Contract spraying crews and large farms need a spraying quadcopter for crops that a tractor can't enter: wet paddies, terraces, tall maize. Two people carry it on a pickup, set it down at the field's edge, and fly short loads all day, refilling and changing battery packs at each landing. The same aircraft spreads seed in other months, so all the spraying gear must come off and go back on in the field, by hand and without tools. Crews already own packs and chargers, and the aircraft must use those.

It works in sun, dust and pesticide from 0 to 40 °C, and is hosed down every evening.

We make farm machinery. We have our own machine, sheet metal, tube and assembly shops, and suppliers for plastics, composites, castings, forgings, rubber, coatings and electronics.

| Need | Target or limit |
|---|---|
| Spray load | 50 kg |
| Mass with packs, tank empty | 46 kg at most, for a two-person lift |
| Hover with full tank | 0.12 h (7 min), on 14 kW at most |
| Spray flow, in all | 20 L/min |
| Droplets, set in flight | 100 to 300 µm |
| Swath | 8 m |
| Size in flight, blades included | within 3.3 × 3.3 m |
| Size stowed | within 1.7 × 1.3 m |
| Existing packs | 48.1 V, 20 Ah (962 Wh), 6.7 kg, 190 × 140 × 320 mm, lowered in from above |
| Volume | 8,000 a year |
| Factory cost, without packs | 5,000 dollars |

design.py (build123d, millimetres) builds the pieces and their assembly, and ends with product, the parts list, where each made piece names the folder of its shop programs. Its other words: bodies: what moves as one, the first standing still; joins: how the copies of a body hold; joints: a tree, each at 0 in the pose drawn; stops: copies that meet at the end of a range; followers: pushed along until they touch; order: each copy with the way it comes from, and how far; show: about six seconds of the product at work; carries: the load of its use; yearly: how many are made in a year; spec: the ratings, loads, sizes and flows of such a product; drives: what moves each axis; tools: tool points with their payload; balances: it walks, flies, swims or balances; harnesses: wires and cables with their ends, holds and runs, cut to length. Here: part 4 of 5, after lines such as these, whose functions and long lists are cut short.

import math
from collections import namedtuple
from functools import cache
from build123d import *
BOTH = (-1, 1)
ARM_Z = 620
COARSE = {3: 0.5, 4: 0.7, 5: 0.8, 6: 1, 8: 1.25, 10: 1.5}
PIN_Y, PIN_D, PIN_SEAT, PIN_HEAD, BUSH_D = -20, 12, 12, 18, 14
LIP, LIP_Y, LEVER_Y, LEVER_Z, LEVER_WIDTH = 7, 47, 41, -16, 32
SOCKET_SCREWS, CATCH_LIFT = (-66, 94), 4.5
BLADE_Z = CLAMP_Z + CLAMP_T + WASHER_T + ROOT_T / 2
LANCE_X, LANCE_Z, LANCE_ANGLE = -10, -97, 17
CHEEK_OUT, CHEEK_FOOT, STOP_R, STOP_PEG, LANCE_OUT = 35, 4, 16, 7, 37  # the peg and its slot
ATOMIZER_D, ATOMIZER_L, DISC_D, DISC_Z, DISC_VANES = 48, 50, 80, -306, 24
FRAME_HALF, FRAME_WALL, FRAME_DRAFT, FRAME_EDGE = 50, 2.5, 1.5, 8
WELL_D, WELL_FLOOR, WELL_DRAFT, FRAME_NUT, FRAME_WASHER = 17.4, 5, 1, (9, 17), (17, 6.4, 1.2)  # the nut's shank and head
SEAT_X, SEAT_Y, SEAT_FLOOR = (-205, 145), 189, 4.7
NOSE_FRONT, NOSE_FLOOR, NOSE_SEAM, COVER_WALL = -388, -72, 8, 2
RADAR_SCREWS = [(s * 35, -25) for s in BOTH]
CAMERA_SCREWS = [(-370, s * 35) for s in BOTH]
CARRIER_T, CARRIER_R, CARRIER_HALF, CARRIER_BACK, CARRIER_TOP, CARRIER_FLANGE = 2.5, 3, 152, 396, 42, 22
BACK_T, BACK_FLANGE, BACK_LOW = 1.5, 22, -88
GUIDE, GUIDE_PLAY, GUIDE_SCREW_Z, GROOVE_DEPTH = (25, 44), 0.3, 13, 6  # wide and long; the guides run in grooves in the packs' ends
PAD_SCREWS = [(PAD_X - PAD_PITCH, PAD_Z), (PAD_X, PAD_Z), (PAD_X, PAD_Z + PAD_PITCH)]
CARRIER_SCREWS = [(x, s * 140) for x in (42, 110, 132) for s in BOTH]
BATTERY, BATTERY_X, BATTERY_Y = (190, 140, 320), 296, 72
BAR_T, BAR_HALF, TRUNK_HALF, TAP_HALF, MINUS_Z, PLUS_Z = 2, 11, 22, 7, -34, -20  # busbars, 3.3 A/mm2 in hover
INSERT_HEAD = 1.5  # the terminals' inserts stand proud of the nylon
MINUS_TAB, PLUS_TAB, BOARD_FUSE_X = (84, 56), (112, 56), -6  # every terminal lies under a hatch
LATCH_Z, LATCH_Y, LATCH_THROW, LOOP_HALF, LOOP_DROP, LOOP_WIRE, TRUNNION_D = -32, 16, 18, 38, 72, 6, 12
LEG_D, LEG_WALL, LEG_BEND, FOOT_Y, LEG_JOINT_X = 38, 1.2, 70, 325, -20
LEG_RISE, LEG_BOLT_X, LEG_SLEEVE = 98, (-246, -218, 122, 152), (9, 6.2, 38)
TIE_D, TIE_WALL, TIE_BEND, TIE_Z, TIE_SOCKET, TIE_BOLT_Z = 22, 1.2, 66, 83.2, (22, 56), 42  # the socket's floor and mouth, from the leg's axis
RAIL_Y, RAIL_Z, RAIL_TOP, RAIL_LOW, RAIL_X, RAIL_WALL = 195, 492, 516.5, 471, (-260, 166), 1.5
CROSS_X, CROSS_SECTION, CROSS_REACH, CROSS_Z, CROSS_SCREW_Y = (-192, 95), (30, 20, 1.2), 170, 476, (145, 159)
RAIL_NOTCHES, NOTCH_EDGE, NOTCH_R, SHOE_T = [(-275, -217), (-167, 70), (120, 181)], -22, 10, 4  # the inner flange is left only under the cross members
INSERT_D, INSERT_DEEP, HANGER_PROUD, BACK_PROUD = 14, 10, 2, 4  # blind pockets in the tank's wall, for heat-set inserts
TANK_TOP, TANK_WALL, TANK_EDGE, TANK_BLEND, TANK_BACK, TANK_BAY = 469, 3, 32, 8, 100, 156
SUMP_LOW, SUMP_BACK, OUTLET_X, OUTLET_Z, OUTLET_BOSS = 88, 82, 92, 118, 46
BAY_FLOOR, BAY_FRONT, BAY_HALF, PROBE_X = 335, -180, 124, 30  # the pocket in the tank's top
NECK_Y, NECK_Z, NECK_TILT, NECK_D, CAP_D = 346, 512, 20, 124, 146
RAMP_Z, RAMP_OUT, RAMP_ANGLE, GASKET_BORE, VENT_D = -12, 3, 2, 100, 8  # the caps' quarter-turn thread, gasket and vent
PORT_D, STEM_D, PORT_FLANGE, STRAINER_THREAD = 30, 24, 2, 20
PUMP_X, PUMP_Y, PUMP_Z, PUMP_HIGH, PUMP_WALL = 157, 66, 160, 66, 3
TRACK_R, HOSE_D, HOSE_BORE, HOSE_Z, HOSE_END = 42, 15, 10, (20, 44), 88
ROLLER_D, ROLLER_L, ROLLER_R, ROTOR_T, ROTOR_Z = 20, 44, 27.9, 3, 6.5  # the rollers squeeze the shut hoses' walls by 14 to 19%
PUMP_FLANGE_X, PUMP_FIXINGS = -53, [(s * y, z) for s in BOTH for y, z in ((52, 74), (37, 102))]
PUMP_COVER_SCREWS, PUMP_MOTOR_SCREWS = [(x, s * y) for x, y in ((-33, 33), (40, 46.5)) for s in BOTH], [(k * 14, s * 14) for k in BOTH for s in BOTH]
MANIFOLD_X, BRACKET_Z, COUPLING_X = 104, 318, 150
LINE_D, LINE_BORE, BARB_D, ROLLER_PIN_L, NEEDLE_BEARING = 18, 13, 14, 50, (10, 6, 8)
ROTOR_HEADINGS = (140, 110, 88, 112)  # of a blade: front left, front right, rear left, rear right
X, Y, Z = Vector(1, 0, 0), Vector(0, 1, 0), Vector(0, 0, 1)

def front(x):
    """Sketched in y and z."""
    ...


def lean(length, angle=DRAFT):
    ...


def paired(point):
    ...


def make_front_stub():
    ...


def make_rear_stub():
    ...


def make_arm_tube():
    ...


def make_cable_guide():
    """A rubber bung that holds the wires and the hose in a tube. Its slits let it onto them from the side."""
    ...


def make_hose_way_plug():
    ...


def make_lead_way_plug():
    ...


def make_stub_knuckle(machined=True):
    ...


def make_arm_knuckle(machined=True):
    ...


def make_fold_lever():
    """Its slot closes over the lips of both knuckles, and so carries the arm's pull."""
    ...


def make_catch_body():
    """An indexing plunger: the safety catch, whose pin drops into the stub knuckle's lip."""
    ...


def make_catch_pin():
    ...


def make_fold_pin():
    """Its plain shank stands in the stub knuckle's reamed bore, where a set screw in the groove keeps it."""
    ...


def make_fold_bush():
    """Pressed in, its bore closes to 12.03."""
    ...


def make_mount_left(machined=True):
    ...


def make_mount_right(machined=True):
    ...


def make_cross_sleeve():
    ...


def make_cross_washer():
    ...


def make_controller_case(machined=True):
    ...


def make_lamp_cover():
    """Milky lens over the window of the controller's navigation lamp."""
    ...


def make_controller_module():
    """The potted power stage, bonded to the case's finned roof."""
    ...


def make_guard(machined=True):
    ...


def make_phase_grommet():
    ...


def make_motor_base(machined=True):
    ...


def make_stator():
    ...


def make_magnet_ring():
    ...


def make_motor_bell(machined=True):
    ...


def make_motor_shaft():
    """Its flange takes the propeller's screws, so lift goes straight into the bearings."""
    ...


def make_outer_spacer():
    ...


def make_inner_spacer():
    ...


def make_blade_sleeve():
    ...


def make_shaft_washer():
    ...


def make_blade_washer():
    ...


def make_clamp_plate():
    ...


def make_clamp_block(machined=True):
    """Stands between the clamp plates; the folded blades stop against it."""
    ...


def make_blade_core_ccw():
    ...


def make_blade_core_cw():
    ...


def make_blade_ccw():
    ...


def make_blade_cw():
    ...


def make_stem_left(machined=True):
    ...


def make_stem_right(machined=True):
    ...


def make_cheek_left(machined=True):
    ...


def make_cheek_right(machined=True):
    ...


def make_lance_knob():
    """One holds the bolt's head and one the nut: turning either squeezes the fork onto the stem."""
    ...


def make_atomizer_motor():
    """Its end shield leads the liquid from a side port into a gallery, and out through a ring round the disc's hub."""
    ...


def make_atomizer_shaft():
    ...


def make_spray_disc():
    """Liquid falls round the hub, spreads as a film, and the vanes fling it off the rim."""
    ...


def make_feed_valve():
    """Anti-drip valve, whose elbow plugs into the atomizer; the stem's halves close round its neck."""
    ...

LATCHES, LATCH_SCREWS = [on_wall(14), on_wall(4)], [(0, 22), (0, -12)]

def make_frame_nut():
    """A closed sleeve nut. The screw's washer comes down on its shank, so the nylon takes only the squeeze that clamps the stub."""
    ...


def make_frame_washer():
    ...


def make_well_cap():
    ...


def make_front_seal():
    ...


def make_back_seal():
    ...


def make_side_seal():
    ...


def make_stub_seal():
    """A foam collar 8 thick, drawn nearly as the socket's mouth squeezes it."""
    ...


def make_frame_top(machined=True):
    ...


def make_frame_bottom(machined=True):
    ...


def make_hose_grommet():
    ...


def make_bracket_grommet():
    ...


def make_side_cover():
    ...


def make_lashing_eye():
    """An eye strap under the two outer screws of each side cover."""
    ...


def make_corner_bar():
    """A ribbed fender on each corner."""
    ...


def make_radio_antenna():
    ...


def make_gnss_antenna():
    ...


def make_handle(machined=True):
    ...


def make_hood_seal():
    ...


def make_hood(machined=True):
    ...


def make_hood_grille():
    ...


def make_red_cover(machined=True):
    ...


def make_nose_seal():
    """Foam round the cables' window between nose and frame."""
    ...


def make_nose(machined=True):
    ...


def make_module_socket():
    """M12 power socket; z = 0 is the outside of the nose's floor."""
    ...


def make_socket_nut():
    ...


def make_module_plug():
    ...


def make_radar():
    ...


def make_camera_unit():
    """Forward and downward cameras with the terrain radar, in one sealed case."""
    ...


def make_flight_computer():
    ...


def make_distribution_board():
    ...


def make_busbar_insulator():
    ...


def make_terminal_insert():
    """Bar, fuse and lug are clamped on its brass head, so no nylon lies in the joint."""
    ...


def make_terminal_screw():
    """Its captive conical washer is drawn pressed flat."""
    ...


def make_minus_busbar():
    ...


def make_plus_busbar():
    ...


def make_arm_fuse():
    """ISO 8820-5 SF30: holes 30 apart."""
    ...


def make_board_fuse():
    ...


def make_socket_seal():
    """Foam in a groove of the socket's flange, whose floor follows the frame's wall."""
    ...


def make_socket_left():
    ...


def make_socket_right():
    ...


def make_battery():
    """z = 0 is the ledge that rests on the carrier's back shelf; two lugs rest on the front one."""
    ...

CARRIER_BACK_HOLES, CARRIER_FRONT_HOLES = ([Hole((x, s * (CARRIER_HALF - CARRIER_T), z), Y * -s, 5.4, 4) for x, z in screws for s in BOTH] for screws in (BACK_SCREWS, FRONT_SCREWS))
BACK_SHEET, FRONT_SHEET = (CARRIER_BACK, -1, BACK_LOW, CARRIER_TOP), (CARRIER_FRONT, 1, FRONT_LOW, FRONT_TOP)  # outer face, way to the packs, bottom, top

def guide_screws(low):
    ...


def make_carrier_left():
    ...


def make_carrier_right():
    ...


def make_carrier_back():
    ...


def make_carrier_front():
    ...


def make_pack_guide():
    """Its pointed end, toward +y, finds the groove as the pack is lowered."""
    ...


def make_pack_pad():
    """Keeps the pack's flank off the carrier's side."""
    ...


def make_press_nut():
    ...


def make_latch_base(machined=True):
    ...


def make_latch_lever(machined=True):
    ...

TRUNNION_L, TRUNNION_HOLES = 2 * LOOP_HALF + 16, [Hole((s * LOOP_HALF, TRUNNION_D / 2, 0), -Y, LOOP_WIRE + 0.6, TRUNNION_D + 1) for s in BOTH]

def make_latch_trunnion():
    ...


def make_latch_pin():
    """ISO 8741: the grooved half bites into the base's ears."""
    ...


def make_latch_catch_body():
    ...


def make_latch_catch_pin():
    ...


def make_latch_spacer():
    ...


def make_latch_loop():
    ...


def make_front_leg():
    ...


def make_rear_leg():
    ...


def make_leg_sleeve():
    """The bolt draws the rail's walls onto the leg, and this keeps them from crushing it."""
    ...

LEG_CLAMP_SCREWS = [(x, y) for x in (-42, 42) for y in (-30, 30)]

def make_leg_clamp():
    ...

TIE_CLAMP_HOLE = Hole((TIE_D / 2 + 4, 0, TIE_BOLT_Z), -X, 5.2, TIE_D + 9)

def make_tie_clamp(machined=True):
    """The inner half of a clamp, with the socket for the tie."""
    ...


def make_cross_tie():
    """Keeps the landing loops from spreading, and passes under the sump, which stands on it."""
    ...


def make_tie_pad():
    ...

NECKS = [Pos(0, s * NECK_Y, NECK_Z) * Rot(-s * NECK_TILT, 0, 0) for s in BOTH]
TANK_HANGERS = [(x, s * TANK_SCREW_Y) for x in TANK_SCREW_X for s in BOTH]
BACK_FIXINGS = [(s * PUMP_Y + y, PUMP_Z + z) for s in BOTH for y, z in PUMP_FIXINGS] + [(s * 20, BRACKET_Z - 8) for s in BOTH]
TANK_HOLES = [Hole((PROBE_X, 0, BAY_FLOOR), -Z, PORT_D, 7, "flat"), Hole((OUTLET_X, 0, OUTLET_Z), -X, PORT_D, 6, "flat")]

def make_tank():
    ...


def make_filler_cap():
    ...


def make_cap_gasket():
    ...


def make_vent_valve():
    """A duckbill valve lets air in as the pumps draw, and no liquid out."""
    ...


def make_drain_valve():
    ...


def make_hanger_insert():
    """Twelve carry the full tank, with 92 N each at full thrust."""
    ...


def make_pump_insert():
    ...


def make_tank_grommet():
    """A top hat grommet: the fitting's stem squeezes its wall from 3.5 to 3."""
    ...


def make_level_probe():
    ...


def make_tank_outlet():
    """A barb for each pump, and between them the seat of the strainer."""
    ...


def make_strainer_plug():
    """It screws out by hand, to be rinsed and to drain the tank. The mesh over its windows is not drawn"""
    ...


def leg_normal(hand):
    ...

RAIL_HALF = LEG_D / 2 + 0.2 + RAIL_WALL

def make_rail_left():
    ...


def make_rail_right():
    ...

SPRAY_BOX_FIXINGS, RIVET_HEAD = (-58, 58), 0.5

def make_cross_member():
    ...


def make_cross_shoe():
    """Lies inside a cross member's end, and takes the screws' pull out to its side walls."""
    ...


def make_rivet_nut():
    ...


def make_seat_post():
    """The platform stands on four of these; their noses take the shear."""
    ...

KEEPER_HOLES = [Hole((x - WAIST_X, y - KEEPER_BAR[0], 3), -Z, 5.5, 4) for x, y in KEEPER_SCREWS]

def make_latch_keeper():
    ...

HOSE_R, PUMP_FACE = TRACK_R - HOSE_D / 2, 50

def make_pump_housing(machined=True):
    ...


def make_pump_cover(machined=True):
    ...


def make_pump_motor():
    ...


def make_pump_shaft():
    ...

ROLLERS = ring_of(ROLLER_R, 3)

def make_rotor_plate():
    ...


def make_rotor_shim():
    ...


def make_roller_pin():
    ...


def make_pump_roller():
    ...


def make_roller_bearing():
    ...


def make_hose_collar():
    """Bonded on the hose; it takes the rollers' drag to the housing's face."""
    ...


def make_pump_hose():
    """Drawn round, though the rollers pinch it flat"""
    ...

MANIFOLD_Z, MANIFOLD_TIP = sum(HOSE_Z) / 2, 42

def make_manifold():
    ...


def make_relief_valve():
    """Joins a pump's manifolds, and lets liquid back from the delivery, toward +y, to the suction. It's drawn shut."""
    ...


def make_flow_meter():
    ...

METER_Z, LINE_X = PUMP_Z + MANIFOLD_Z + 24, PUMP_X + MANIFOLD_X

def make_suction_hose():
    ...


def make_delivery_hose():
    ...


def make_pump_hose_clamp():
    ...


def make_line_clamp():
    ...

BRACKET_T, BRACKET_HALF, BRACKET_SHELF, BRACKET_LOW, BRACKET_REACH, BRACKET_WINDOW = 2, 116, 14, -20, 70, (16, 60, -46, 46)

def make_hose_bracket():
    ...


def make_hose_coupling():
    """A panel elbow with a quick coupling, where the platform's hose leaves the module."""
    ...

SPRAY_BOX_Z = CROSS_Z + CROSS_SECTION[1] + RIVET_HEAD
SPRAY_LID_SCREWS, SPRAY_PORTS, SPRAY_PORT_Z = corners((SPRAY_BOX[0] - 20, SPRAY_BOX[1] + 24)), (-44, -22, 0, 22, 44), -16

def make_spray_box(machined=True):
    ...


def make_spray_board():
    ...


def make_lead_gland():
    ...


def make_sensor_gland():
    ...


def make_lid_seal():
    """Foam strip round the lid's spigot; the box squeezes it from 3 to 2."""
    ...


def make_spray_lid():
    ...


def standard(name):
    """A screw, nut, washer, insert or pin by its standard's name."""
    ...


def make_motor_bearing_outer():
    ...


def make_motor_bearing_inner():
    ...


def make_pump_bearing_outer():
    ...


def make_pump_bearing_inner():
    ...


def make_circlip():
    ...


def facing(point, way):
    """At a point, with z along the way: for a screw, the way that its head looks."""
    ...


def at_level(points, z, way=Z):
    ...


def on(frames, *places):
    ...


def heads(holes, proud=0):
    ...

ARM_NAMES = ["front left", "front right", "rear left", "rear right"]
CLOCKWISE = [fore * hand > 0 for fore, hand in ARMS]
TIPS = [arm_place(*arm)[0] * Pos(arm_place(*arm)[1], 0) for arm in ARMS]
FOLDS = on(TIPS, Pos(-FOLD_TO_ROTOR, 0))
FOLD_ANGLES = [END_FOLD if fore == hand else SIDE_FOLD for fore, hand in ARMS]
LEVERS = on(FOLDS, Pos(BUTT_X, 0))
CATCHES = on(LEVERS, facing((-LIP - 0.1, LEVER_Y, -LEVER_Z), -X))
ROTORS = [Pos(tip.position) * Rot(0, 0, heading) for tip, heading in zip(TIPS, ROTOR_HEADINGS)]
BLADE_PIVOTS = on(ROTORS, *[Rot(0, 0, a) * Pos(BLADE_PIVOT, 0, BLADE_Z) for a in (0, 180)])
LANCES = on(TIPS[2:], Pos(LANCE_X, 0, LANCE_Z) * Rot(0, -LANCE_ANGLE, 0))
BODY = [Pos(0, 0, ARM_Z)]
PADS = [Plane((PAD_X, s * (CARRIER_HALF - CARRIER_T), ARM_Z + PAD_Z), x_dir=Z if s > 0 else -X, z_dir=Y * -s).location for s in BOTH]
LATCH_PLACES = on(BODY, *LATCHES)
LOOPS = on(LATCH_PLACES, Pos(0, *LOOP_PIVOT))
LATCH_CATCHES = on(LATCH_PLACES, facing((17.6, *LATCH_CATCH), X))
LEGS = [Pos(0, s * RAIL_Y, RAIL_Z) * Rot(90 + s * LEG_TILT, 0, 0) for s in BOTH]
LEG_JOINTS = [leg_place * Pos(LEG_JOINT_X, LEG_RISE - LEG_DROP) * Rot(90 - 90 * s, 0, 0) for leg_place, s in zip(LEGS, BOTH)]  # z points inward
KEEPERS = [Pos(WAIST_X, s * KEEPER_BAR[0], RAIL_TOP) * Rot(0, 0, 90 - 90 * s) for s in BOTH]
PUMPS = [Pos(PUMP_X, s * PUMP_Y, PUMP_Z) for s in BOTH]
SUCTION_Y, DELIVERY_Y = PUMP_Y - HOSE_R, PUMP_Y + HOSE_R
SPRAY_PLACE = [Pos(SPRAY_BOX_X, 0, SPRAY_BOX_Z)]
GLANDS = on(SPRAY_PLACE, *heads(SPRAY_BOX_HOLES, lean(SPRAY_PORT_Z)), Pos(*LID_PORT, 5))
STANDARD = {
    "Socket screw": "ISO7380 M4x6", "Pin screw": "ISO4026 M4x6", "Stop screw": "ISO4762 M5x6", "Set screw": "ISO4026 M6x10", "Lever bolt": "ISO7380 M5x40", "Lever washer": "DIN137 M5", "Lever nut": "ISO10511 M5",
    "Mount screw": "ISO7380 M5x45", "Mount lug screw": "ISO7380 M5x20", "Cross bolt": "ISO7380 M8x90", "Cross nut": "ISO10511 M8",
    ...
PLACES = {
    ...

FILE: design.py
    "Pack guide": [Plane((x + way * BACK_T, s * BATTERY_Y, ARM_Z + low + 2 + GUIDE[1] / 2), x_dir=Y * way, z_dir=X * way).location for x, way, low, _ in (BACK_SHEET, FRONT_SHEET) for s in BOTH],
    "Guide screw": on(BODY, *[facing((x, y, z), X * -way) for x, way, low, _ in (BACK_SHEET, FRONT_SHEET) for y, z in guide_screws(low)]),
    "Pack pad": PADS,
    "Pad screw": on(BODY, *[facing((x, s * CARRIER_HALF, z), Y * s) for s in BOTH for x, z in PAD_SCREWS]),
    "Press nut": on(BODY, *heads(CARRIER_BACK_HOLES + CARRIER_FRONT_HOLES)),
    "Carrier back screw": on(BODY, *heads(CARRIER_BACK_HOLES + CARRIER_FRONT_HOLES, CARRIER_T)),
    "Carrier screw": at_level(CARRIER_SCREWS, ARM_Z - FRAME_HALF - CARRIER_T, -Z),
    "Battery": [Pos(BATTERY_X, s * BATTERY_Y, ARM_Z + CARRIER_TOP) for s in BOTH],
    "Latch base": LATCH_PLACES,
    "Latch screw": on(LATCH_PLACES, *at_level(LATCH_SCREWS, 4)),
    "Latch lever": LATCH_PLACES,
    "Latch pin": on(LATCH_PLACES, *[facing((s * 2.4, LATCH_Z, LATCH_Y), X * s) for s in BOTH]),
    "Latch catch body": LATCH_CATCHES,
    "Latch catch pin": LATCH_CATCHES,
    "Latch trunnion": LOOPS,
    "Latch spacer": on(LOOPS, *[facing((s * 22.7, 0, 0), X * s) for s in BOTH]),
    "Latch loop": LOOPS,
    "Loop nut": on(LOOPS, *heads(TRUNNION_HOLES)),
    "Latch keeper": KEEPERS,
    "Keeper screw": on(KEEPERS, *heads(KEEPER_HOLES)),
    "Rail left": [Pos()],
    "Rail right": [Pos()],
    "Cross member": [Pos(x, 0, CROSS_Z) for x in CROSS_X],
    "Cross shoe": [Pos(x, s * sum(CROSS_SCREW_Y) / 2, CROSS_Z + CROSS_SECTION[2]) for x in CROSS_X for s in BOTH],
    "Rivet nut": at_level([(x, y) for x in CROSS_X for y in SPRAY_BOX_FIXINGS], SPRAY_BOX_Z),
    "Cross member screw": at_level([(x, s * y) for x in CROSS_X for y in CROSS_SCREW_Y for s in BOTH], CROSS_Z + CROSS_SECTION[2] + SHOE_T),
    "Seat post": at_level([(x, s * SEAT_Y) for x in SEAT_X for s in BOTH], RAIL_TOP),
    "Seat screw": at_level([(x, s * SEAT_Y) for x in SEAT_X for s in BOTH], RAIL_TOP + SEAT_FLOOR),
    "Front leg": LEGS,
    "Rear leg": LEGS,
    "Leg sleeve": on(LEGS, *[Pos(x, 0, -LEG_SLEEVE[2] / 2) for x in LEG_BOLT_X]),
    "Leg bolt": [facing(Vector(x, s * RAIL_Y, RAIL_Z) + leg_normal(s) * RAIL_HALF, leg_normal(s)) for x in LEG_BOLT_X for s in BOTH],
    "Leg nut": [facing(Vector(x, s * RAIL_Y, RAIL_Z) - leg_normal(s) * RAIL_HALF, -leg_normal(s)) for x in LEG_BOLT_X for s in BOTH],
    "Leg clamp": on(LEG_JOINTS, Rot(180, 0, 0)),
    "Tie clamp": LEG_JOINTS,
    "Cross tie": [front(LEG_JOINT_X).location],
    "Tie pad": [Pos(LEG_JOINT_X, 0, TIE_Z)],
    "Tie bolt": on(LEG_JOINTS, *heads([TIE_CLAMP_HOLE])),
    "Tie nut": on(LEG_JOINTS, Rot(0, 0, 180) * heads([TIE_CLAMP_HOLE])[0]),
    "Leg clamp screw": on(LEG_JOINTS, *at_level(LEG_CLAMP_SCREWS, -4.5, -Z)),
    "Leg clamp nut": on(LEG_JOINTS, *at_level(LEG_CLAMP_SCREWS, 4.5)),
    "Tank": [Pos()],
    "Filler cap": NECKS,
    "Cap gasket": on(NECKS, Pos(0, 0, -1)),
    "Vent valve": NECKS,
    "Hanger insert": at_level(TANK_HANGERS, TANK_TOP),
    "Pump insert": [facing((TANK_BACK, y, z), X) for y, z in BACK_FIXINGS],
    "Tank screw": at_level(TANK_HANGERS, RAIL_LOW + 3),
    "Tank grommet": heads(TANK_HOLES[-2:]),
    "Level probe": [Pos(PROBE_X, 0, BAY_FLOOR)],
    "Tank outlet": [Pos(OUTLET_X, 0, OUTLET_Z)],
    "Strainer plug": [Pos(OUTLET_X, 0, OUTLET_Z)],
    "Pump housing": PUMPS,
    "Pump screw": on(PUMPS, *[facing((PUMP_FLANGE_X + 4 - lean(z - PUMP_HIGH, 0.5), y, z), X) for y, z in PUMP_FIXINGS]),
    "Pump cover": PUMPS,
    "Pump cover screw": on(PUMPS, *at_level(PUMP_COVER_SCREWS, -3, -Z)),
    "Pump motor": on(PUMPS, Pos(0, 0, PUMP_HIGH)),
    "Pump shaft": on(PUMPS, Pos(0, 0, PUMP_HIGH)),
    "Pump motor screw": on(PUMPS, *at_level(PUMP_MOTOR_SCREWS, PUMP_HIGH - PUMP_WALL, -Z)),
    "Pump bearing outer": on(PUMPS, Pos(0, 0, 0.5)),
    "Pump bearing inner": on(PUMPS, Pos(0, 0, 0.5)),
    "Rotor shim": on(PUMPS, Pos(0, 0, ROTOR_Z - 1)),
    "Rotor plate": on(PUMPS, Pos(0, 0, ROTOR_Z), Pos(0, 0, ROTOR_Z + ROTOR_T + ROLLER_L + 0.6)),
    "Roller pin": on(PUMPS, *at_level(ROLLERS, ROTOR_Z + 0.3)),
    "Pump roller": on(PUMPS, *at_level(ROLLERS, ROTOR_Z + ROTOR_T + 0.3)),
    "Roller bearing": on(on(PUMPS, *at_level(ROLLERS, ROTOR_Z + ROTOR_T + 0.3)), *[Pos(0, 0, z) for z in (0.5, ROLLER_L - NEEDLE_BEARING[2] - 0.5)]),
    "Pump hose": on(PUMPS, *[Pos(0, 0, z) for z in HOSE_Z]),
    "Hose collar": on(PUMPS, *[Pos(PUMP_FACE + 0.5 - lean(HOSE_Z[1] + 6 - z, 0.5), s * HOSE_R, z) for z in HOSE_Z for s in BOTH]),
    "Pump hose clamp": on(PUMPS, *[Pos(HOSE_END - 8, s * HOSE_R, z) * Rot(0, 90, 90) for s in BOTH for z in HOSE_Z]),
    "Manifold": [Pos(LINE_X, s * y, PUMP_Z + MANIFOLD_Z) * Rot(a, 0, 0) for s in BOTH for y, a in ((SUCTION_Y, 180), (DELIVERY_Y, 0))],
    "Flow meter": [Pos(LINE_X, s * DELIVERY_Y, METER_Z) for s in BOTH],
    "Relief valve": [Pos(LINE_X, s * PUMP_Y, PUMP_Z + MANIFOLD_Z) * Rot(90 - 90 * s, 0, 0) for s in BOTH],
    "Suction hose": [Pos(0, s * SUCTION_Y) for s in BOTH],
    "Delivery hose": [Pos(0, s * DELIVERY_Y) for s in BOTH],
    "Line clamp": [facing((x, s * y, z), way) for s in BOTH for x, y, z, way in (
        (OUTLET_X + 34, SUCTION_Y, OUTLET_Z, X), (LINE_X, SUCTION_Y, METER_Z - 56, -Z), (LINE_X, DELIVERY_Y, METER_Z + 52, Z), (COUPLING_X + 22, DELIVERY_Y, BRACKET_Z, X))],
    "Hose bracket": [Pos(TANK_BACK + BACK_PROUD, 0, BRACKET_Z)],
    "Bracket grommet": at_level(paired((PUMP_X, PUMP_Y)), BRACKET_Z + BRACKET_SHELF),
    "Bracket screw": [facing((TANK_BACK + BACK_PROUD + BRACKET_T, y, z), X) for y, z in BACK_FIXINGS[-2:]],
    "Hose coupling": [Pos(COUPLING_X, s * DELIVERY_Y, BRACKET_Z) for s in BOTH],
    "Spray box": SPRAY_PLACE,
    "Spray box screw": at_level([(x, y) for x in CROSS_X for y in SPRAY_BOX_FIXINGS], SPRAY_BOX_Z + 3),
    "Lead gland": [GLANDS[0], *GLANDS[4:]],
    "Sensor gland": GLANDS[1:4],
    "Spray lid": on(SPRAY_PLACE, Pos(0, 0, 3)),
    "Lid seal": on(SPRAY_PLACE, Pos(0, 0, 3)),
    "Spray lid screw": on(SPRAY_PLACE, *at_level(SPRAY_LID_SCREWS, 5)),
}


def placed(name, piece):
    return [place * piece for place in PLACES[name]]


if __name__ == "__main__":
    assembly = Compound(children=[
        *placed("Frame bottom", make_frame_bottom()),  # Frame bottom
        *placed("Frame top", make_frame_top()),  # Frame top
        *placed("Frame screw", standard(STANDARD["Frame screw"])),  # Frame screw
        *placed("Frame nut", make_frame_nut()),  # Frame nut
        *placed("Frame washer", make_frame_washer()),  # Frame washer
        *placed("Well cap", make_well_cap()),  # Well cap
        *placed("Stub peg", standard(STANDARD["Stub peg"])),  # Stub peg
        *placed("Drain valve", make_drain_valve()),  # Drain valve
        *placed("Front seal", make_front_seal()),  # Front seal
        *placed("Back seal", make_back_seal()),  # Back seal
        *placed("Side seal", make_side_seal()),  # Side seal
        *placed("Stub seal", make_stub_seal()),  # Stub seal
        *placed("Frame insert", standard(STANDARD["Frame insert"])),  # Frame insert
        *placed("Hood insert", standard(STANDARD["Hood insert"])),  # Hood insert
        *placed("Antenna insert", standard(STANDARD["Antenna insert"])),  # Antenna insert
        *placed("Hose grommet", make_hose_grommet()),  # Hose grommet
        *placed("Front stub", make_front_stub()),  # Front stub
        *placed("Rear stub", make_rear_stub()),  # Rear stub
        *placed("Stub knuckle", make_stub_knuckle()),  # Stub knuckle
        *placed("Arm knuckle", make_arm_knuckle()),  # Arm knuckle
        *placed("Socket screw", standard(STANDARD["Socket screw"])),  # Socket screw
        *placed("Fold pin", make_fold_pin()),  # Fold pin
        *placed("Pin screw", standard(STANDARD["Pin screw"])),  # Pin screw
        *placed("Fold bush", make_fold_bush()),  # Fold bush
        *placed("Fold lever", make_fold_lever()),  # Fold lever
        *placed("Stop screw", standard(STANDARD["Stop screw"])),  # Stop screw
        *placed("Set screw", standard(STANDARD["Set screw"])),  # Set screw
        *placed("Catch body", make_catch_body()),  # Catch body
        *placed("Catch pin", make_catch_pin()),  # Catch pin
        *placed("Cable guide", make_cable_guide()),  # Cable guide
        *placed("Hose way plug", make_hose_way_plug()),  # Hose way plug
        *placed("Lead way plug", make_lead_way_plug()),  # Lead way plug
        *placed("Lever bolt", standard(STANDARD["Lever bolt"])),  # Lever bolt
        *placed("Lever washer", standard(STANDARD["Lever washer"])),  # Lever washer
        *placed("Lever nut", standard(STANDARD["Lever nut"])),  # Lever nut
        *placed("Arm tube", make_arm_tube()),  # Arm tube
        *placed("Mount left", make_mount_left()),  # Mount left
        *placed("Mount right", make_mount_right()),  # Mount right
        *placed("Mount screw", standard(STANDARD["Mount screw"])),  # Mount screw
        *placed("Mount lug screw", standard(STANDARD["Mount lug screw"])),  # Mount lug screw
        *placed("Cross sleeve", make_cross_sleeve()),  # Cross sleeve
        *placed("Cross washer", make_cross_washer()),  # Cross washer
        *placed("Cross bolt", standard(STANDARD["Cross bolt"])),  # Cross bolt
        *placed("Cross nut", standard(STANDARD["Cross nut"])),  # Cross nut
        *placed("Controller module", make_controller_module()),  # Controller module
        *placed("Controller case", make_controller_case()),  # Controller case
        *placed("Lamp cover", make_lamp_cover()),  # Lamp cover
        *placed("Controller screw", standard(STANDARD["Controller screw"])),  # Controller screw
        *placed("Guard", make_guard()),  # Guard
        *placed("Guard screw", standard(STANDARD["Guard screw"])),  # Guard screw
        *placed("Motor base", make_motor_base()),  # Motor base
        *placed("Phase grommet", make_phase_grommet()),  # Phase grommet
        *placed("Stator", make_stator()),  # Stator
        *placed("Motor bearing outer", make_motor_bearing_outer()),  # Motor bearing outer
        *placed("Motor bearing inner", make_motor_bearing_inner()),  # Motor bearing inner
        *placed("Outer spacer", make_outer_spacer()),  # Outer spacer
        *placed("Inner spacer", make_inner_spacer()),  # Inner spacer
        *placed("Circlip", make_circlip()),  # Circlip
        *placed("Motor shaft", make_motor_shaft()),  # Motor shaft
        *placed("Shaft washer", make_shaft_washer()),  # Shaft washer
        *placed("Shaft screw", standard(STANDARD["Shaft screw"])),  # Shaft screw
        *placed("Motor bell", make_motor_bell()),  # Motor bell
        *placed("Magnet ring", make_magnet_ring()),  # Magnet ring
        *placed("Clamp plate", make_clamp_plate()),  # Clamp plate
        *placed("Clamp block", make_clamp_block()),  # Clamp block
        *placed("Hub screw", standard(STANDARD["Hub screw"])),  # Hub screw
        *placed("Blade cw", make_blade_cw()),  # Blade cw
        *placed("Blade ccw", make_blade_ccw()),  # Blade ccw
        *placed("Blade core cw", make_blade_core_cw()),  # Blade core cw
        *placed("Blade core ccw", make_blade_core_ccw()),  # Blade core ccw
        *placed("Blade sleeve", make_blade_sleeve()),  # Blade sleeve
        *placed("Blade washer", make_blade_washer()),  # Blade washer
        *placed("Blade bolt", standard(STANDARD["Blade bolt"])),  # Blade bolt
        *placed("Blade nut", standard(STANDARD["Blade nut"])),  # Blade nut
        *placed("Cheek left", make_cheek_left()),  # Cheek left
        *placed("Cheek right", make_cheek_right()),  # Cheek right
        *placed("Cheek screw", standard(STANDARD["Cheek screw"])),  # Cheek screw
        *placed("Stem left", make_stem_left()),  # Stem left
        *placed("Stem right", make_stem_right()),  # Stem right
        *placed("Stem screw", standard(STANDARD["Stem screw"])),  # Stem screw
        *placed("Lance knob", make_lance_knob()),  # Lance knob
        *placed("Lance bolt", standard(STANDARD["Lance bolt"])),  # Lance bolt
        *placed("Lance nut", standard(STANDARD["Lance nut"])),  # Lance nut
        *placed("Feed valve", make_feed_valve()),  # Feed valve
        *placed("Atomizer motor", make_atomizer_motor()),  # Atomizer motor
        *placed("Atomizer shaft", make_atomizer_shaft()),  # Atomizer shaft
        *placed("Spray disc", make_spray_disc()),  # Spray disc
        *placed("Disc screw", standard(STANDARD["Disc screw"])),  # Disc screw
        *placed("Side cover", make_side_cover()),  # Side cover
        *placed("Lashing eye", make_lashing_eye()),  # Lashing eye
        *placed("Side cover screw", standard(STANDARD["Side cover screw"])),  # Side cover screw
        *placed("Corner bar", make_corner_bar()),  # Corner bar
        *placed("Corner screw", standard(STANDARD["Corner screw"])),  # Corner screw
        *placed("Radio antenna", make_radio_antenna()),  # Radio antenna
        *placed("GNSS antenna", make_gnss_antenna()),  # GNSS antenna
        *placed("Antenna screw", standard(STANDARD["Antenna screw"])),  # Antenna screw
        *placed("Handle", make_handle()),  # Handle
        *placed("Handle bolt", standard(STANDARD["Handle bolt"])),  # Handle bolt
        *placed("Handle nut", standard(STANDARD["Handle nut"])),  # Handle nut
        *placed("Nose", make_nose()),  # Nose
        *placed("Nose seal", make_nose_seal()),  # Nose seal
        *placed("Nose screw", standard(STANDARD["Nose screw"])),  # Nose screw
        *placed("Module socket", make_module_socket()),  # Module socket
        *placed("Socket nut", make_socket_nut()),  # Socket nut
        *placed("Module plug", make_module_plug()),  # Module plug
        *placed("Radar", make_radar()),  # Radar
        *placed("Radar screw", standard(STANDARD["Radar screw"])),  # Radar screw
        *placed("Camera unit", make_camera_unit()),  # Camera unit
        *placed("Camera screw", standard(STANDARD["Camera screw"])),  # Camera screw
        *placed("Hood seal", make_hood_seal()),  # Hood seal
        *placed("Hood", make_hood()),  # Hood
        *placed("Hood grille", make_hood_grille()),  # Hood grille
        *placed("Hood screw", standard(STANDARD["Hood screw"])),  # Hood screw
        *placed("Red cover", make_red_cover()),  # Red cover
        *placed("Cover screw", standard(STANDARD["Cover screw"])),  # Cover screw
        *placed("Flight computer", make_flight_computer()),  # Flight computer
        *placed("Computer screw", standard(STANDARD["Computer screw"])),  # Computer screw
        *placed("Distribution board", make_distribution_board()),  # Distribution board
        *placed("Spray board", make_spray_board()),  # Spray board
        *placed("Board screw", standard(STANDARD["Board screw"])),  # Board screw
        *placed("Busbar insulator", make_busbar_insulator()),  # Busbar insulator
        *placed("Insulator screw", standard(STANDARD["Insulator screw"])),  # Insulator screw
        *placed("Terminal insert", make_terminal_insert()),  # Terminal insert
        *placed("Minus busbar", make_minus_busbar()),  # Minus busbar
        *placed("Plus busbar", make_plus_busbar()),  # Plus busbar
        *placed("Arm fuse", make_arm_fuse()),  # Arm fuse
        *placed("Board fuse", make_board_fuse()),  # Board fuse
        *placed("Terminal screw", make_terminal_screw()),  # Terminal screw
        *placed("Socket left", make_socket_left()),  # Socket left
        *placed("Socket right", make_socket_right()),  # Socket right
        *placed("Socket seal", make_socket_seal()),  # Socket seal
        *placed("Battery socket screw", standard(STANDARD["Battery socket screw"])),  # Battery socket screw
        *placed("Carrier left", make_carrier_left()),  # Carrier left
        *placed("Carrier right", make_carrier_right()),  # Carrier right
        *placed("Carrier back", make_carrier_back()),  # Carrier back
        *placed("Carrier front", make_carrier_front()),  # Carrier front
        *placed("Pack guide", make_pack_guide()),  # Pack guide
        *placed("Guide screw", standard(STANDARD["Guide screw"])),  # Guide screw
        *placed("Pack pad", make_pack_pad()),  # Pack pad
        *placed("Pad screw", standard(STANDARD["Pad screw"])),  # Pad screw
        *placed("Press nut", make_press_nut()),  # Press nut
        *placed("Carrier back screw", standard(STANDARD["Carrier back screw"])),  # Carrier back screw
        *placed("Carrier screw", standard(STANDARD["Carrier screw"])),  # Carrier screw
        *placed("Battery", make_battery()),  # Battery
        *placed("Latch base", make_latch_base()),  # Latch base
        *placed("Latch screw", standard(STANDARD["Latch screw"])),  # Latch screw
        *placed("Latch lever", make_latch_lever()),  # Latch lever
        *placed("Latch pin", make_latch_pin()),  # Latch pin
        *placed("Latch catch body", make_latch_catch_body()),  # Latch catch body
        *placed("Latch catch pin", make_latch_catch_pin()),  # Latch catch pin
        *placed("Latch trunnion", make_latch_trunnion()),  # Latch trunnion
        *placed("Latch spacer", make_latch_spacer()),  # Latch spacer
        *placed("Latch loop", make_latch_loop()),  # Latch loop
        *placed("Loop nut", standard(STANDARD["Loop nut"])),  # Loop nut
        *placed("Latch keeper", make_latch_keeper()),  # Latch keeper
        *placed("Keeper screw", standard(STANDARD["Keeper screw"])),  # Keeper screw
        *placed("Rail left", make_rail_left()),  # Rail left
        *placed("Rail right", make_rail_right()),  # Rail right
        *placed("Cross member", make_cross_member()),  # Cross member
        *placed("Cross shoe", make_cross_shoe()),  # Cross shoe
        *placed("Rivet nut", make_rivet_nut()),  # Rivet nut
        *placed("Cross member screw", standard(STANDARD["Cross member screw"])),  # Cross member screw
        *placed("Seat post", make_seat_post()),  # Seat post
        *placed("Seat screw", standard(STANDARD["Seat screw"])),  # Seat screw
        *placed("Front leg", make_front_leg()),  # Front leg
        *placed("Rear leg", make_rear_leg()),  # Rear leg
        *placed("Leg sleeve", make_leg_sleeve()),  # Leg sleeve
        *placed("Leg bolt", standard(STANDARD["Leg bolt"])),  # Leg bolt
        *placed("Leg nut", standard(STANDARD["Leg nut"])),  # Leg nut
        *placed("Leg clamp", make_leg_clamp()),  # Leg clamp
        *placed("Tie clamp", make_tie_clamp()),  # Tie clamp
        *placed("Cross tie", make_cross_tie()),  # Cross tie
        *placed("Tie pad", make_tie_pad()),  # Tie pad
        *placed("Tie bolt", standard(STANDARD["Tie bolt"])),  # Tie bolt
        *placed("Tie nut", standard(STANDARD["Tie nut"])),  # Tie nut
        *placed("Leg clamp screw", standard(STANDARD["Leg clamp screw"])),  # Leg clamp screw
        *placed("Leg clamp nut", standard(STANDARD["Leg clamp nut"])),  # Leg clamp nut
        *placed("Tank", make_tank()),  # Tank
        *placed("Filler cap", make_filler_cap()),  # Filler cap
        *placed("Cap gasket", make_cap_gasket()),  # Cap gasket
        *placed("Vent valve", make_vent_valve()),  # Vent valve
        *placed("Hanger insert", make_hanger_insert()),  # Hanger insert
        *placed("Pump insert", make_pump_insert()),  # Pump insert
        *placed("Tank screw", standard(STANDARD["Tank screw"])),  # Tank screw
        *placed("Tank grommet", make_tank_grommet()),  # Tank grommet
        *placed("Level probe", make_level_probe()),  # Level probe
        *placed("Tank outlet", make_tank_outlet()),  # Tank outlet
        *placed("Strainer plug", make_strainer_plug()),  # Strainer plug
        *placed("Pump housing", make_pump_housing()),  # Pump housing
        *placed("Pump screw", standard(STANDARD["Pump screw"])),  # Pump screw
        *placed("Pump cover", make_pump_cover()),  # Pump cover
        *placed("Pump cover screw", standard(STANDARD["Pump cover screw"])),  # Pump cover screw
        *placed("Pump motor", make_pump_motor()),  # Pump motor
        *placed("Pump shaft", make_pump_shaft()),  # Pump shaft
        *placed("Pump motor screw", standard(STANDARD["Pump motor screw"])),  # Pump motor screw
        *placed("Pump bearing outer", make_pump_bearing_outer()),  # Pump bearing outer
        *placed("Pump bearing inner", make_pump_bearing_inner()),  # Pump bearing inner
        *placed("Rotor shim", make_rotor_shim()),  # Rotor shim
        *placed("Rotor plate", make_rotor_plate()),  # Rotor plate
        *placed("Roller pin", make_roller_pin()),  # Roller pin
        *placed("Pump roller", make_pump_roller()),  # Pump roller
        *placed("Roller bearing", make_roller_bearing()),  # Roller bearing
        *placed("Pump hose", make_pump_hose()),  # Pump hose
        *placed("Hose collar", make_hose_collar()),  # Hose collar
        *placed("Pump hose clamp", make_pump_hose_clamp()),  # Pump hose clamp
        *placed("Manifold", make_manifold()),  # Manifold
        *placed("Flow meter", make_flow_meter()),  # Flow meter
        *placed("Relief valve", make_relief_valve()),  # Relief valve
        *placed("Suction hose", make_suction_hose()),  # Suction hose
        *placed("Delivery hose", make_delivery_hose()),  # Delivery hose
        *placed("Line clamp", make_line_clamp()),  # Line clamp
        *placed("Hose bracket", make_hose_bracket()),  # Hose bracket
        *placed("Bracket grommet", make_bracket_grommet()),  # Bracket grommet
        *placed("Bracket screw", standard(STANDARD["Bracket screw"])),  # Bracket screw
        *placed("Hose coupling", make_hose_coupling()),  # Hose coupling
        *placed("Spray box", make_spray_box()),  # Spray box
        *placed("Spray box screw", standard(STANDARD["Spray box screw"])),  # Spray box screw
        *placed("Lead gland", make_lead_gland()),  # Lead gland
        *placed("Sensor gland", make_sensor_gland()),  # Sensor gland
        *placed("Spray lid", make_spray_lid()),  # Spray lid
        *placed("Lid seal", make_lid_seal()),  # Lid seal
        *placed("Spray lid screw", standard(STANDARD["Spray lid screw"])),  # Spray lid screw
    ])


# ---- The product
BLACK, PAINT, ANODISED, RED, STEEL = "#24272b plastic", "#24272b paint", "#24272b anodised", "#d8262c plastic", "stainless steel"
DIE_CAST, NYLON, TUBE, PROFILE = "aluminium A380", "PA6-GF30", "aluminium 6061-T6", "aluminium 6063-T6"
MADE = [(DIE_CAST, PAINT, "Stub knuckle, Arm knuckle, Mount left, Mount right, Controller case, Motor base, Motor bell, Clamp block"),
        ("aluminium 7075-T6", ANODISED, "Front stub, Rear stub, Arm tube, Blade sleeve"),
        (TUBE, ANODISED, "Clamp plate, Latch keeper"),
        (TUBE, "#d8262c anodised", "Fold lever"),
        (TUBE, "aluminium", "Outer spacer, Inner spacer, Latch trunnion, Cross shoe"),
        (PROFILE, ANODISED, "Rail left, Rail right, Cross member"),
        (PROFILE, PAINT, "Front leg, Rear leg, Cross tie"),
        ("aluminium 5052-H32", PAINT, "Carrier left, Carrier right, Carrier back, Carrier front, Hose bracket"),
        ("rubber EPDM", "black rubber", "Cable guide"),
        ("aluminium 7075-T6", "aluminium", "Cross sleeve"),
        ("alloy steel 42CrMo4", "nickel", "Motor shaft, Fold pin"),
        ("stainless steel 304", STEEL, "Latch loop, Rotor plate"),
        ("copper", "copper", "Minus busbar, Plus busbar"),
        (NYLON, BLACK, "Blade cw, Blade ccw, Blade core cw, Blade core ccw"),
        (NYLON, BLACK, "Frame bottom, Frame top"),
        (NYLON, BLACK, "Cheek left, Cheek right, Stem left, Stem right, Lance knob, Side cover, Corner bar, Handle, Nose, Latch base, Latch lever, Seat post, Leg clamp, Tie clamp, Pump housing, Pump cover"),
        (NYLON + " V0", BLACK, "Busbar insulator"),
        ("ASA", BLACK, "Hood, Hood grille, Spray box, Spray lid"),
        ("ASA", RED, "Red cover"),
        ("PA6", RED, "Guard"),
        ("PC", "#eeeeea plastic", "Lamp cover"),
        ("acetal (POM)", BLACK, "Spray disc, Pump roller, Pack guide, Pack pad"),
        ("HDPE", "#f1efe6 plastic", "Tank"),
        ("PP", "#5f5650 plastic", "Filler cap"),
        ("PP", BLACK, "Manifold"),
        ("FR4", "green", "Distribution board, Spray board")]


def thread(male, d, start, way, length, pitch=0):
    return {"male": male, "d": d, "pitch": pitch or COARSE[d], "from": list(start), "to": list(Vector(start) + way * length)}


def unit(name, material, finish, grams, *threads, **more):
    return {"bought": name, "material": material, "finish": finish, "grams": grams, **({"threads": list(threads)} if threads else {}), **more}


ROTOR_MOTOR = "frameless brushless outrunner motor 136 x 27, 36N42P, 48 V 4000 W, 8000 W for 10 s, sensorless"
PUMP_MOTOR = "brushless planetary gear motor 56 mm, 48 V 100 W, 8:1, with reversible driver and Hall encoder"
ATOMIZER_MOTOR = "sealed brushless atomizer motor 48 mm, centre feed, 48 V 180 W, 0.2 N m to 7000 rpm, 16000 rpm at most, with driver and M8 socket"
SOCKET = "battery socket 60 V, 250 A, 400 A for 30 s, with floating anti-spark contacts and a CAN pair"
CATCH = "spring indexing plunger M8, pin 5"
SILICONE = "#ece6d8 plastic"
BOUGHT = {
    "Fold bush": unit("sintered bronze bush 12 D8 x 14 x 7", "sintered bronze", "bronze", 2),
    **{name: unit(CATCH, "stainless steel 304", STEEL, 4, thread(True, 8, (0, 0, 16), -Z, 16)) for name in ("Catch body", "Latch catch body")},
    **{name: unit(CATCH, "stainless steel 304", BLACK, 5) for name in ("Catch pin", "Latch catch pin")},
    "Hose grommet": unit("rubber grommet 12 for hole 18, wall 2.5", "rubber EPDM", "black rubber", 2),
    "Bracket grommet": unit("rubber grommet 12 for hole 18, wall 2", "rubber EPDM", "black rubber", 2),
    "Module socket": unit("M12 power panel socket with leads, 4 pins, 63 V 16 A", "brass", STEEL, 18, thread(True, 16, (0, 0, 0), Z, 12, 1.5), thread(False, 12, (0, 0, 12), -Z, 9, 1)),
    "Socket nut": unit("lock nut M16 x 1.5", "brass", STEEL, 3, thread(False, 16, (0, 0, 0), Z, 3, 1.5)),
    "Module plug": unit("M12 power plug, 4 pins, 63 V 16 A", "PA6", BLACK, 16, thread(True, 12, (0, 0, 12), -Z, 9, 1)),
    "Lead gland": unit("snap-in rubber gland for cable 5 to 7", "rubber EPDM", "black rubber", 2),
    "Sensor gland": unit("snap-in rubber gland for cable 3 to 5", "rubber EPDM", "black rubber", 2),
    "Latch spacer": unit("nylon spacer 12.2 x 16 x 9", "PA6", BLACK, 1),
    "Controller module": unit("potted brushless motor controller module 60 V, 100 A, 200 A peak, PWM and CAN, with lamp and 8 mm bullet sockets", "aluminium", BLACK, 260),
    "Stator": unit(ROTOR_MOTOR, "electrical steel M270-35A", "copper", 1050),
    "Magnet ring": unit(ROTOR_MOTOR, "steel", "steel", 430),
    "Motor bearing outer": {"bought": "BEARING 6003 2RS"}, "Motor bearing inner": {"bought": "BEARING 6003 2RS"},
    "Pump bearing outer": {"bought": "BEARING 6800"}, "Pump bearing inner": {"bought": "BEARING 6800"},
    "Circlip": unit("DIN 472 circlip 35 x 1.5", "spring steel", "blackened steel", 3.5, flexible=True),
    "Shaft washer": unit("washer 8.4 x 20 x 2", "stainless steel 304", STEEL, 4),

    "Cross washer": unit("washer 8.4 x 20 x 1", "aluminium", "aluminium", 0.7),
    "Blade washer": unit("PTFE friction washer 16 x 38 x 1", "PTFE", "white plastic", 2),
    "Feed valve": unit("anti-drip check valve with feed pipe and O-ring elbow, for hose 12", "PP", "#cfcfc8 plastic", 25),
    "Atomizer motor": unit(ATOMIZER_MOTOR, "aluminium", PAINT, 200),
    "Atomizer shaft": unit(ATOMIZER_MOTOR, "stainless steel 304", STEEL, 5, thread(False, 3, (0, 0, DISC_Z + 2.5), Z, 8)),
    "Radio antenna": unit("2.4 GHz stud antenna M8", "ASA", BLACK, 30, thread(True, 8, (0, 0, 0), -Z, 8)),
    "GNSS antenna": unit("helical RTK GNSS antenna with flange", "ASA", BLACK, 45),
    "Radar": unit("imaging obstacle radar 1.5 to 80 m, 12 V 10 W, CAN", "ASA", BLACK, 480, *[thread(False, 5, (NOSE_FRONT + 2, y, z), -X, 12) for y, z in RADAR_SCREWS]),
    "Camera unit": unit("forward and downward camera with terrain radar, 12 V 6 W, CAN and Ethernet", "ASA", BLACK, 220, *[thread(False, 4, (x, y, NOSE_FLOOR), -Z, 10) for x, y in CAMERA_SCREWS]),
    "Flight computer": unit("flight controller with damped IMU, compass, RTK receiver and radio, 12 V 8 W, PWM outputs, Ethernet and two isolated CAN ports", "aluminium", "grey paint", 190),
    "Board fuse": unit("bolt-down fuse SF30, 58 V 20 A", "copper", "copper", 8),
    "Arm fuse": unit("bolt-down fuse SF30, 58 V 150 A", "copper", "copper", 8),
    "Terminal insert": unit("flanged heat-set insert M5 x 7 for hole 6.4, head 11", "brass", "brass", 1.7, thread(False, 5, (0, 0, 0), -Z, INSERT_HEAD + 7)),
    "Terminal screw": unit("socket head screw M5 x 12 with captive conical spring washer, DIN 6900-5", "stainless steel 304", STEEL, 4.3, thread(True, 5, (0, 0, 0), -Z, 10.8)),
    **{name: unit(SOCKET, "copper", BLACK, 150, *[thread(False, 5, (x, s * (y - BATTERY_Y), z), -Z, 8) for (x, y), z in ((MINUS_TAB, MINUS_Z), (PLUS_TAB, PLUS_Z))])
       for name, s in (("Socket left", -1), ("Socket right", 1))},
    "Battery": unit("lithium polymer battery 13S, 48.1 V 20 Ah, with switch, protection (BMS) and thermistor", "PC", "#c9cac4 plastic", 6700),
    "Cap gasket": unit("closed cell EPDM foam gasket 100 x 118 x 3", "foam", "black rubber", 2),
    "Hood seal": unit("closed cell EPDM foam seal strip 2 x 2, self-adhesive", "foam", "black rubber", 1),
    "Lid seal": unit("closed cell EPDM foam seal strip 5 x 3, self-adhesive", "foam", "black rubber", 2),
    **{name: unit("closed cell EPDM foam seal strip 2.5 x 2, self-adhesive", "foam", "black rubber", 0.5) for name in ("Front seal", "Back seal", "Side seal")},
    "Stub seal": unit("closed cell EPDM foam seal strip 4 x 8, self-adhesive", "foam", "black rubber", 0.8),
    "Nose seal": unit("closed cell EPDM foam seal strip 4 x 5, self-adhesive", "foam", "black rubber", 0.5),
    "Socket seal": unit("closed cell EPDM foam seal strip 3 x 2.5, self-adhesive", "foam", "black rubber", 0.5),
    "Drain valve": unit("snap-in duckbill drain valve for hole 8", "rubber EPDM", "black rubber", 0.5),
    "Well cap": unit("rubber blanking cap 19", "rubber EPDM", "black rubber", 0.7),
    "Frame nut": unit("closed sleeve nut M6, shank 9 x 9.7, flat head 17", "stainless steel 304", STEEL, 5.5, thread(False, 6, (0, 0, 0), -Z, 2 * WELL_FLOOR - 0.3)),
    "Frame washer": unit("washer 6.4 x 17 x 1.2", "stainless steel 304", STEEL, 1.8),
    "Lashing eye": unit("eye strap, holes 40 apart", "stainless steel 304", STEEL, 4.5),
    "Vent valve": unit("snap-in duckbill vent valve for hole 8", "rubber EPDM", "black rubber", 0.5),
    "Tank grommet": unit("top hat tank grommet 24 for hole 30", "rubber EPDM", "black rubber", 4),
    "Phase grommet": unit("oval rubber grommet for slot 30 x 19", "rubber EPDM", "black rubber", 1),
    "Hose way plug": unit("tapered blanking plug 12", "HDPE", BLACK, 1),
    "Lead way plug": unit("tapered blanking plug 6", "HDPE", BLACK, 0.3),
    "Latch pin": unit("grooved pin 5 x 20", "stainless steel 304", STEEL, 3),
    "Rotor shim": unit("shim washer 10 x 13 x 1", "stainless steel 304", STEEL, 0.4),
    "Roller pin": unit("hardened and ground dowel pin 6 x 50, ISO 8734", "stainless steel 420", STEEL, 11),
    "Press nut": unit("knurled self-clinching nut M4", "stainless steel 304", STEEL, 0.8, thread(False, 4, (0, 0, -0.1), -Z, BACK_T + 2.1)),
    "Rivet nut": unit("knurled blind rivet nut M4, small head", "stainless steel 304", STEEL, 1.2, thread(False, 4, (0, 0, 0), -Z, 9)),
    **{name: unit(f"blind knurled heat-set insert for polyethylene M{d}, 14 x {INSERT_DEEP + proud}", "aluminium", "aluminium", grams, thread(False, d, (0, 0, proud), -Z, INSERT_DEEP + proud - 2))
       for name, d, proud, grams in (("Hanger insert", 6, HANGER_PROUD, 4.2), ("Pump insert", 5, BACK_PROUD, 5.2))},
    "Leg sleeve": unit("spacer sleeve 6.2 x 9 x 38", "aluminium", "aluminium", 3.4),
    "Tie pad": unit("rubber strip 60 x 40 x 3, self-adhesive", "rubber EPDM", "black rubber", 8),
    "Strainer plug": unit("screw-in strainer M20 x 1.5, 50 mesh, with O-ring", "PP", BLACK, 8, thread(True, STRAINER_THREAD, (32, 0, 0), -X, 9, 1.5)),
    "Roller bearing": unit("sealed drawn cup needle bearing HK0608", "steel", "steel", 2.1),
    "Hose collar": unit("ribbed stop collar for pump hose 15", "TPE", BLACK, 2.4),
    "Level probe": unit("hydrostatic level sensor 5 V with sealing plug", "PP", BLACK, 45),
    "Tank outlet": unit("sealed tank outlet with strainer seat and two 13 mm barbs", "PP", BLACK, 30, thread(False, STRAINER_THREAD, (32, 0, 0), -X, 9, 1.5)),
    "Pump motor": unit(PUMP_MOTOR, "aluminium", PAINT, 380, *[thread(False, 4, (x, y, 0), Z, 9) for x, y in PUMP_MOTOR_SCREWS]),
    "Pump shaft": unit(PUMP_MOTOR, "stainless steel 304", STEEL, 50),
    "Pump hose": unit("peristaltic pump hose 10 x 15, high pressure grade, 3 bar", "TPE", SILICONE, 28, tube=HOSE_D),
    "Suction hose": unit("silicone hose 13 x 18", "silicone", SILICONE, 25),
    "Delivery hose": unit("braid-reinforced silicone hose 13 x 18, 7 bar", "silicone", SILICONE, 22),
    "Pump hose clamp": unit("reusable ratchet hose clamp 15", "PA6", BLACK, 1),
    "Line clamp": unit("reusable ratchet hose clamp 18", "PA6", BLACK, 1, flexible=True),
    "Flow meter": unit("turbine flow meter 1 to 15 L/min, 5 V, push-in inlet with O-ring and collet", "PP", BLACK, 35),
    "Relief valve": unit("bypass relief valve, opens at 2.5 bar and passes 11 L/min below 3 bar, two push-in ports 10 with O-ring and collet", "PP", BLACK, 30),
    "Hose coupling": unit("snap-in panel elbow with quick coupling, barb 13 to hose 12", "PP", BLACK, 18)}
LOCKED = ("Frame screw, Shaft screw, Disc screw, Hub screw, Stop screw, Socket screw, Mount screw, Mount lug screw, Controller screw, Guard screw, Cheek screw, Keeper screw, Latch screw, "
          "Set screw, Pin screw, Nose screw, Seat screw, Carrier screw, Carrier back screw, Cross member screw, Pump motor screw").split(", ")
PATCHED = ("Radar screw", "Camera screw", "Spray box screw", "Hood screw")  # liquid thread lock would crack the ASA under them
PIECES = {**{name: {"folder": name.lower().replace(" ", "_"), "material": material, "finish": finish} for material, finish, names in MADE for name in names.split(", ")},
          **{name: {"bought": size + " with thread lock" * (name in LOCKED) + " with nylon patch" * (name in PATCHED), "finish": "brass" if "INSERT" in size else STEEL} for name, size in STANDARD.items()}, **BOUGHT}


def copies(names, k=0, of=1):
    """The names of these pieces' copies: all, or share k of so many."""
    found = []
    for name in names.split(", "):
        each = len(PLACES[name]) // of
        found += [f"{name}-{k * each + n + 1}" for n in range(each)]
    return found


def place_of(copy):
    name, _, number = copy.rpartition("-")
    return PLACES[name][int(number) - 1]


def point(frame, *at):
    return [round(v, 3) for v in (frame * Pos(*at)).position]


def heading(frame, way):
    return [round(v, 6) for v in (frame * Pos(way)).position - frame.position]


def hinge(name, parent, frame, at, axis, span=None, **more):
    return {"name": name, "type": "hinge", "on": parent, "moves": name, "at": point(frame, *at), "axis": heading(frame, axis), **({"range": span} if span else {}), **more}


def joined(first, second, how):
    """Joins each copy of the one piece to the copy of the other that stands with it."""
    a, b = copies(first), copies(second)
    n = max(len(a), len(b))
    return [[a[k * len(a) // n], b[k * len(b) // n], how] for k in range(n)]


BLADES = [f"Blade {'cw' if CLOCKWISE[n // 2] else 'ccw'}-{n // 4 * 2 + n % 2 + 1}" for n in range(8)]
CORES = [blade.replace("Blade", "Blade core") for blade in BLADES]
STUBS, SIDES = copies("Front stub, Rear stub"), ("left", "right")
LEVER_OPEN, BLADE_SWING, LANCE_SWING, LATCH_OPEN, CAP_TURN = 94, 119, [-LANCE_ANGLE, LANCE_OUT - LANCE_ANGLE], 84, 90
ROTORS_ACROSS = {f"{arm} rotor": round(Plane(tip).y_dir.get_signed_angle(X) - at) % 180 for arm, tip, at in zip(ARM_NAMES, TIPS, ROTOR_HEADINGS)}


def blades_stowed(k):
    """With its clamp across the arm, both blades of a rotor swing in over the tube."""
    arm = ARM_NAMES[k]
    first = Plane(ROTORS[k] * Rot(0, 0, ROTORS_ACROSS[f"{arm} rotor"])).x_dir.dot(Plane(TIPS[k]).y_dir)
    return {f"{arm} blade {b}": round(90 * first) * s for b, s in ((1, 1), (2, -1))}


BLADES_STOWED = {joint: angle for k in range(4) for joint, angle in blades_stowed(k).items()}
bodies, joints, drives, stops, followers = {"frame": ["Frame bottom-1"]}, [], [], [], []
for k, arm in enumerate(ARM_NAMES):
    n, fold, lever, catch, rotor = k + 1, f"{arm} fold", f"{arm} lever", f"{arm} catch", f"{arm} rotor"
    bodies[fold] = copies("Arm knuckle, Fold bush, Arm tube, Mount left, Mount right, Mount screw, Mount lug screw, Cross sleeve, Cross bolt, Cross nut, Controller module, Controller case, "
                          "Cross washer, Lamp cover, Controller screw, Guard, Guard screw, Motor base, Phase grommet, Stator, Motor bearing outer, Outer spacer, Circlip", k, 4) + copies("Socket screw, Cable guide", 2 * k + 1, 8)
    bodies[lever], bodies[catch] = copies("Fold lever, Catch body, Set screw", k, 4), copies("Catch pin", k, 4)
    stops.append({"joint": fold, "at": FOLD_ANGLES[k], "between": [f"Arm knuckle-{n}", f"Stop screw-{2 * n}"]})
    bodies[rotor] = copies("Motor shaft, Motor bearing inner, Inner spacer, Shaft washer, Shaft screw, Motor bell, Magnet ring, Clamp plate, Clamp block, Hub screw, "
                           "Blade sleeve, Blade washer, Blade bolt, Blade nut", k, 4)
    joints += [hinge(lever, "frame", LEVERS[k], (0, LEVER_Y, LEVER_Z), -X, [0, LEVER_OPEN], after={catch: CATCH_LIFT + 0.5}, holds_by=[f"Catch pin-{n}", f"Stub knuckle-{n}"]),
               {**hinge(catch, lever, CATCHES[k], (0, 0, 8), Z, [0, CATCH_LIFT + 0.5]), "type": "slide"},
               hinge(fold, "frame", FOLDS[k], (0, PIN_Y, 0), -Z, [0, FOLD_ANGLES[k]], after={**ROTORS_ACROSS, **BLADES_STOWED, catch: CATCH_LIFT + 0.5, lever: LEVER_OPEN},
                     holds_by=[f"Fold lever-{n}", f"Arm knuckle-{n}"]),
               hinge(rotor, fold, TIPS[k], (0, 0, BLADE_Z), Z)]
    drives.append({"joint": rotor, "by": [f"Stator-{n}", f"Magnet ring-{n}"], "rated": 18, "peak": 32, "speed": 16200})
    for b in (2 * k, 2 * k + 1):
        bodies[f"{arm} blade {b % 2 + 1}"] = [BLADES[b], CORES[b]]
        joints.append(hinge(f"{arm} blade {b % 2 + 1}", rotor, BLADE_PIVOTS[b], (0, 0, 0), Z, [-BLADE_SWING, BLADE_SWING], holds_by=[f"Blade washer-{2 * b + 1}", BLADES[b]]))
for k, hand in enumerate(SIDES):
    n, fold, lance, disc, pump, latch, loop = k + 1, f"rear {hand} fold", f"{hand} lance", f"{hand} atomizer", f"{hand} pump", f"{hand} latch", f"{hand} latch loop"
    bodies[fold] += copies("Cheek left, Cheek right, Cheek screw", k, 2)
    bodies[lance] = copies("Stem left, Stem right, Stem screw, Feed valve, Atomizer motor", k, 2)
    bodies[fold] += copies("Lance knob, Lance bolt, Lance nut", k, 2)
    bodies[disc] = copies("Atomizer shaft, Spray disc, Disc screw", k, 2)
    bodies[pump] = copies("Pump shaft, Rotor plate, Rotor shim, Roller pin, Pump bearing inner", k, 2)
    bodies[latch], bodies[loop] = copies("Latch lever, Latch catch body", k, 2), copies("Latch trunnion, Latch spacer, Latch loop, Loop nut", k, 2)
    bodies[f"{latch} catch"] = copies("Latch catch pin", k, 2)
    joints += [hinge(lance, fold, LANCES[k], (0, 0, 0), -Y, LANCE_SWING, holds_by=[f"Cheek left-{n}", f"Stem left-{n}"]),
               hinge(disc, lance, LANCES[k], (0, 0, DISC_Z), Z),
               hinge(pump, "frame", PUMPS[k], (0, 0, MANIFOLD_Z), Z),
               hinge(latch, "frame", LATCH_PLACES[k], (0, LATCH_Z, LATCH_Y), X, [0, LATCH_OPEN], after={f"{latch} catch": CATCH_LIFT + 0.5}, holds_by=[f"Latch catch pin-{n}", f"Latch base-{n}"]),
               {**hinge(f"{latch} catch", latch, LATCH_CATCHES[k], (0, 0, 8), Z, [0, CATCH_LIFT + 0.5]), "type": "slide"},
               hinge(loop, latch, LOOPS[k], (0, 0, 0), X, [-LATCH_OPEN, 0])]
    # A cap's two lugs ride under two short ramps, and leave them within the quarter turn
    bodies[f"{hand} cap"] = copies("Filler cap, Cap gasket, Vent valve", k, 2)
    joints.append({**hinge(f"{hand} cap", "frame", NECKS[k], (0, 0, RAMP_Z), Z, [0, CAP_TURN], comes_out=True, holds_by=[f"Cap gasket-{n}", "Tank-1"]),
                   "type": "screw", "pitch": round(lean(math.pi * NECK_D, RAMP_ANGLE) - 0.5)})
    stops += [{"joint": lance, "at": end, "between": [f"Stem left-{n}", f"Cheek left-{n}"]} for end in LANCE_SWING]
    stops.append({"joint": f"{hand} cap", "at": 0, "between": [f"Filler cap-{n}", "Tank-1"]})
    followers.append({"joint": loop, "between": [f"Latch loop-{n}", f"Latch keeper-{n}"], "toward": 1})  # a finger guides it, and swings it clear to lift the platform off
    # A disc throws its pump's 11 L/min at up to 6500 rpm, for coarse drops; the finest, at 16000 rpm, take up to 2 L/min.
    drives += [{"joint": disc, "by": [f"Atomizer motor-{n}", f"Atomizer shaft-{n}"], "rated": 0.2, "peak": 0.4, "speed": 96000},
               {"joint": pump, "by": [f"Pump motor-{n}", f"Pump shaft-{n}"], "rated": 2, "peak": 4, "speed": 2700}]  # 2 hoses x 14 ml a turn x 400 rpm = 11 L/min
    for r, roller in enumerate(copies("Pump roller", k, 2)):
        bodies[f"{pump} roller {r + 1}"] = [roller, *copies("Roller bearing", 3 * k + r, 6)]
        joints.append(hinge(f"{pump} roller {r + 1}", pump, place_of(roller), (0, 0, ROLLER_L / 2), Z))

INSERTS = {half: [c for c in copies("Frame insert, Hood insert, Antenna insert") if s * (place_of(c).position.Z - ARM_Z) > 0] for half, s in (("Frame top-1", 1), ("Frame bottom-1", -1))}
PRESS_NUTS = {"Carrier back-1": copies("Press nut")[:len(CARRIER_BACK_HOLES)], "Carrier front-1": copies("Press nut")[len(CARRIER_BACK_HOLES):]}
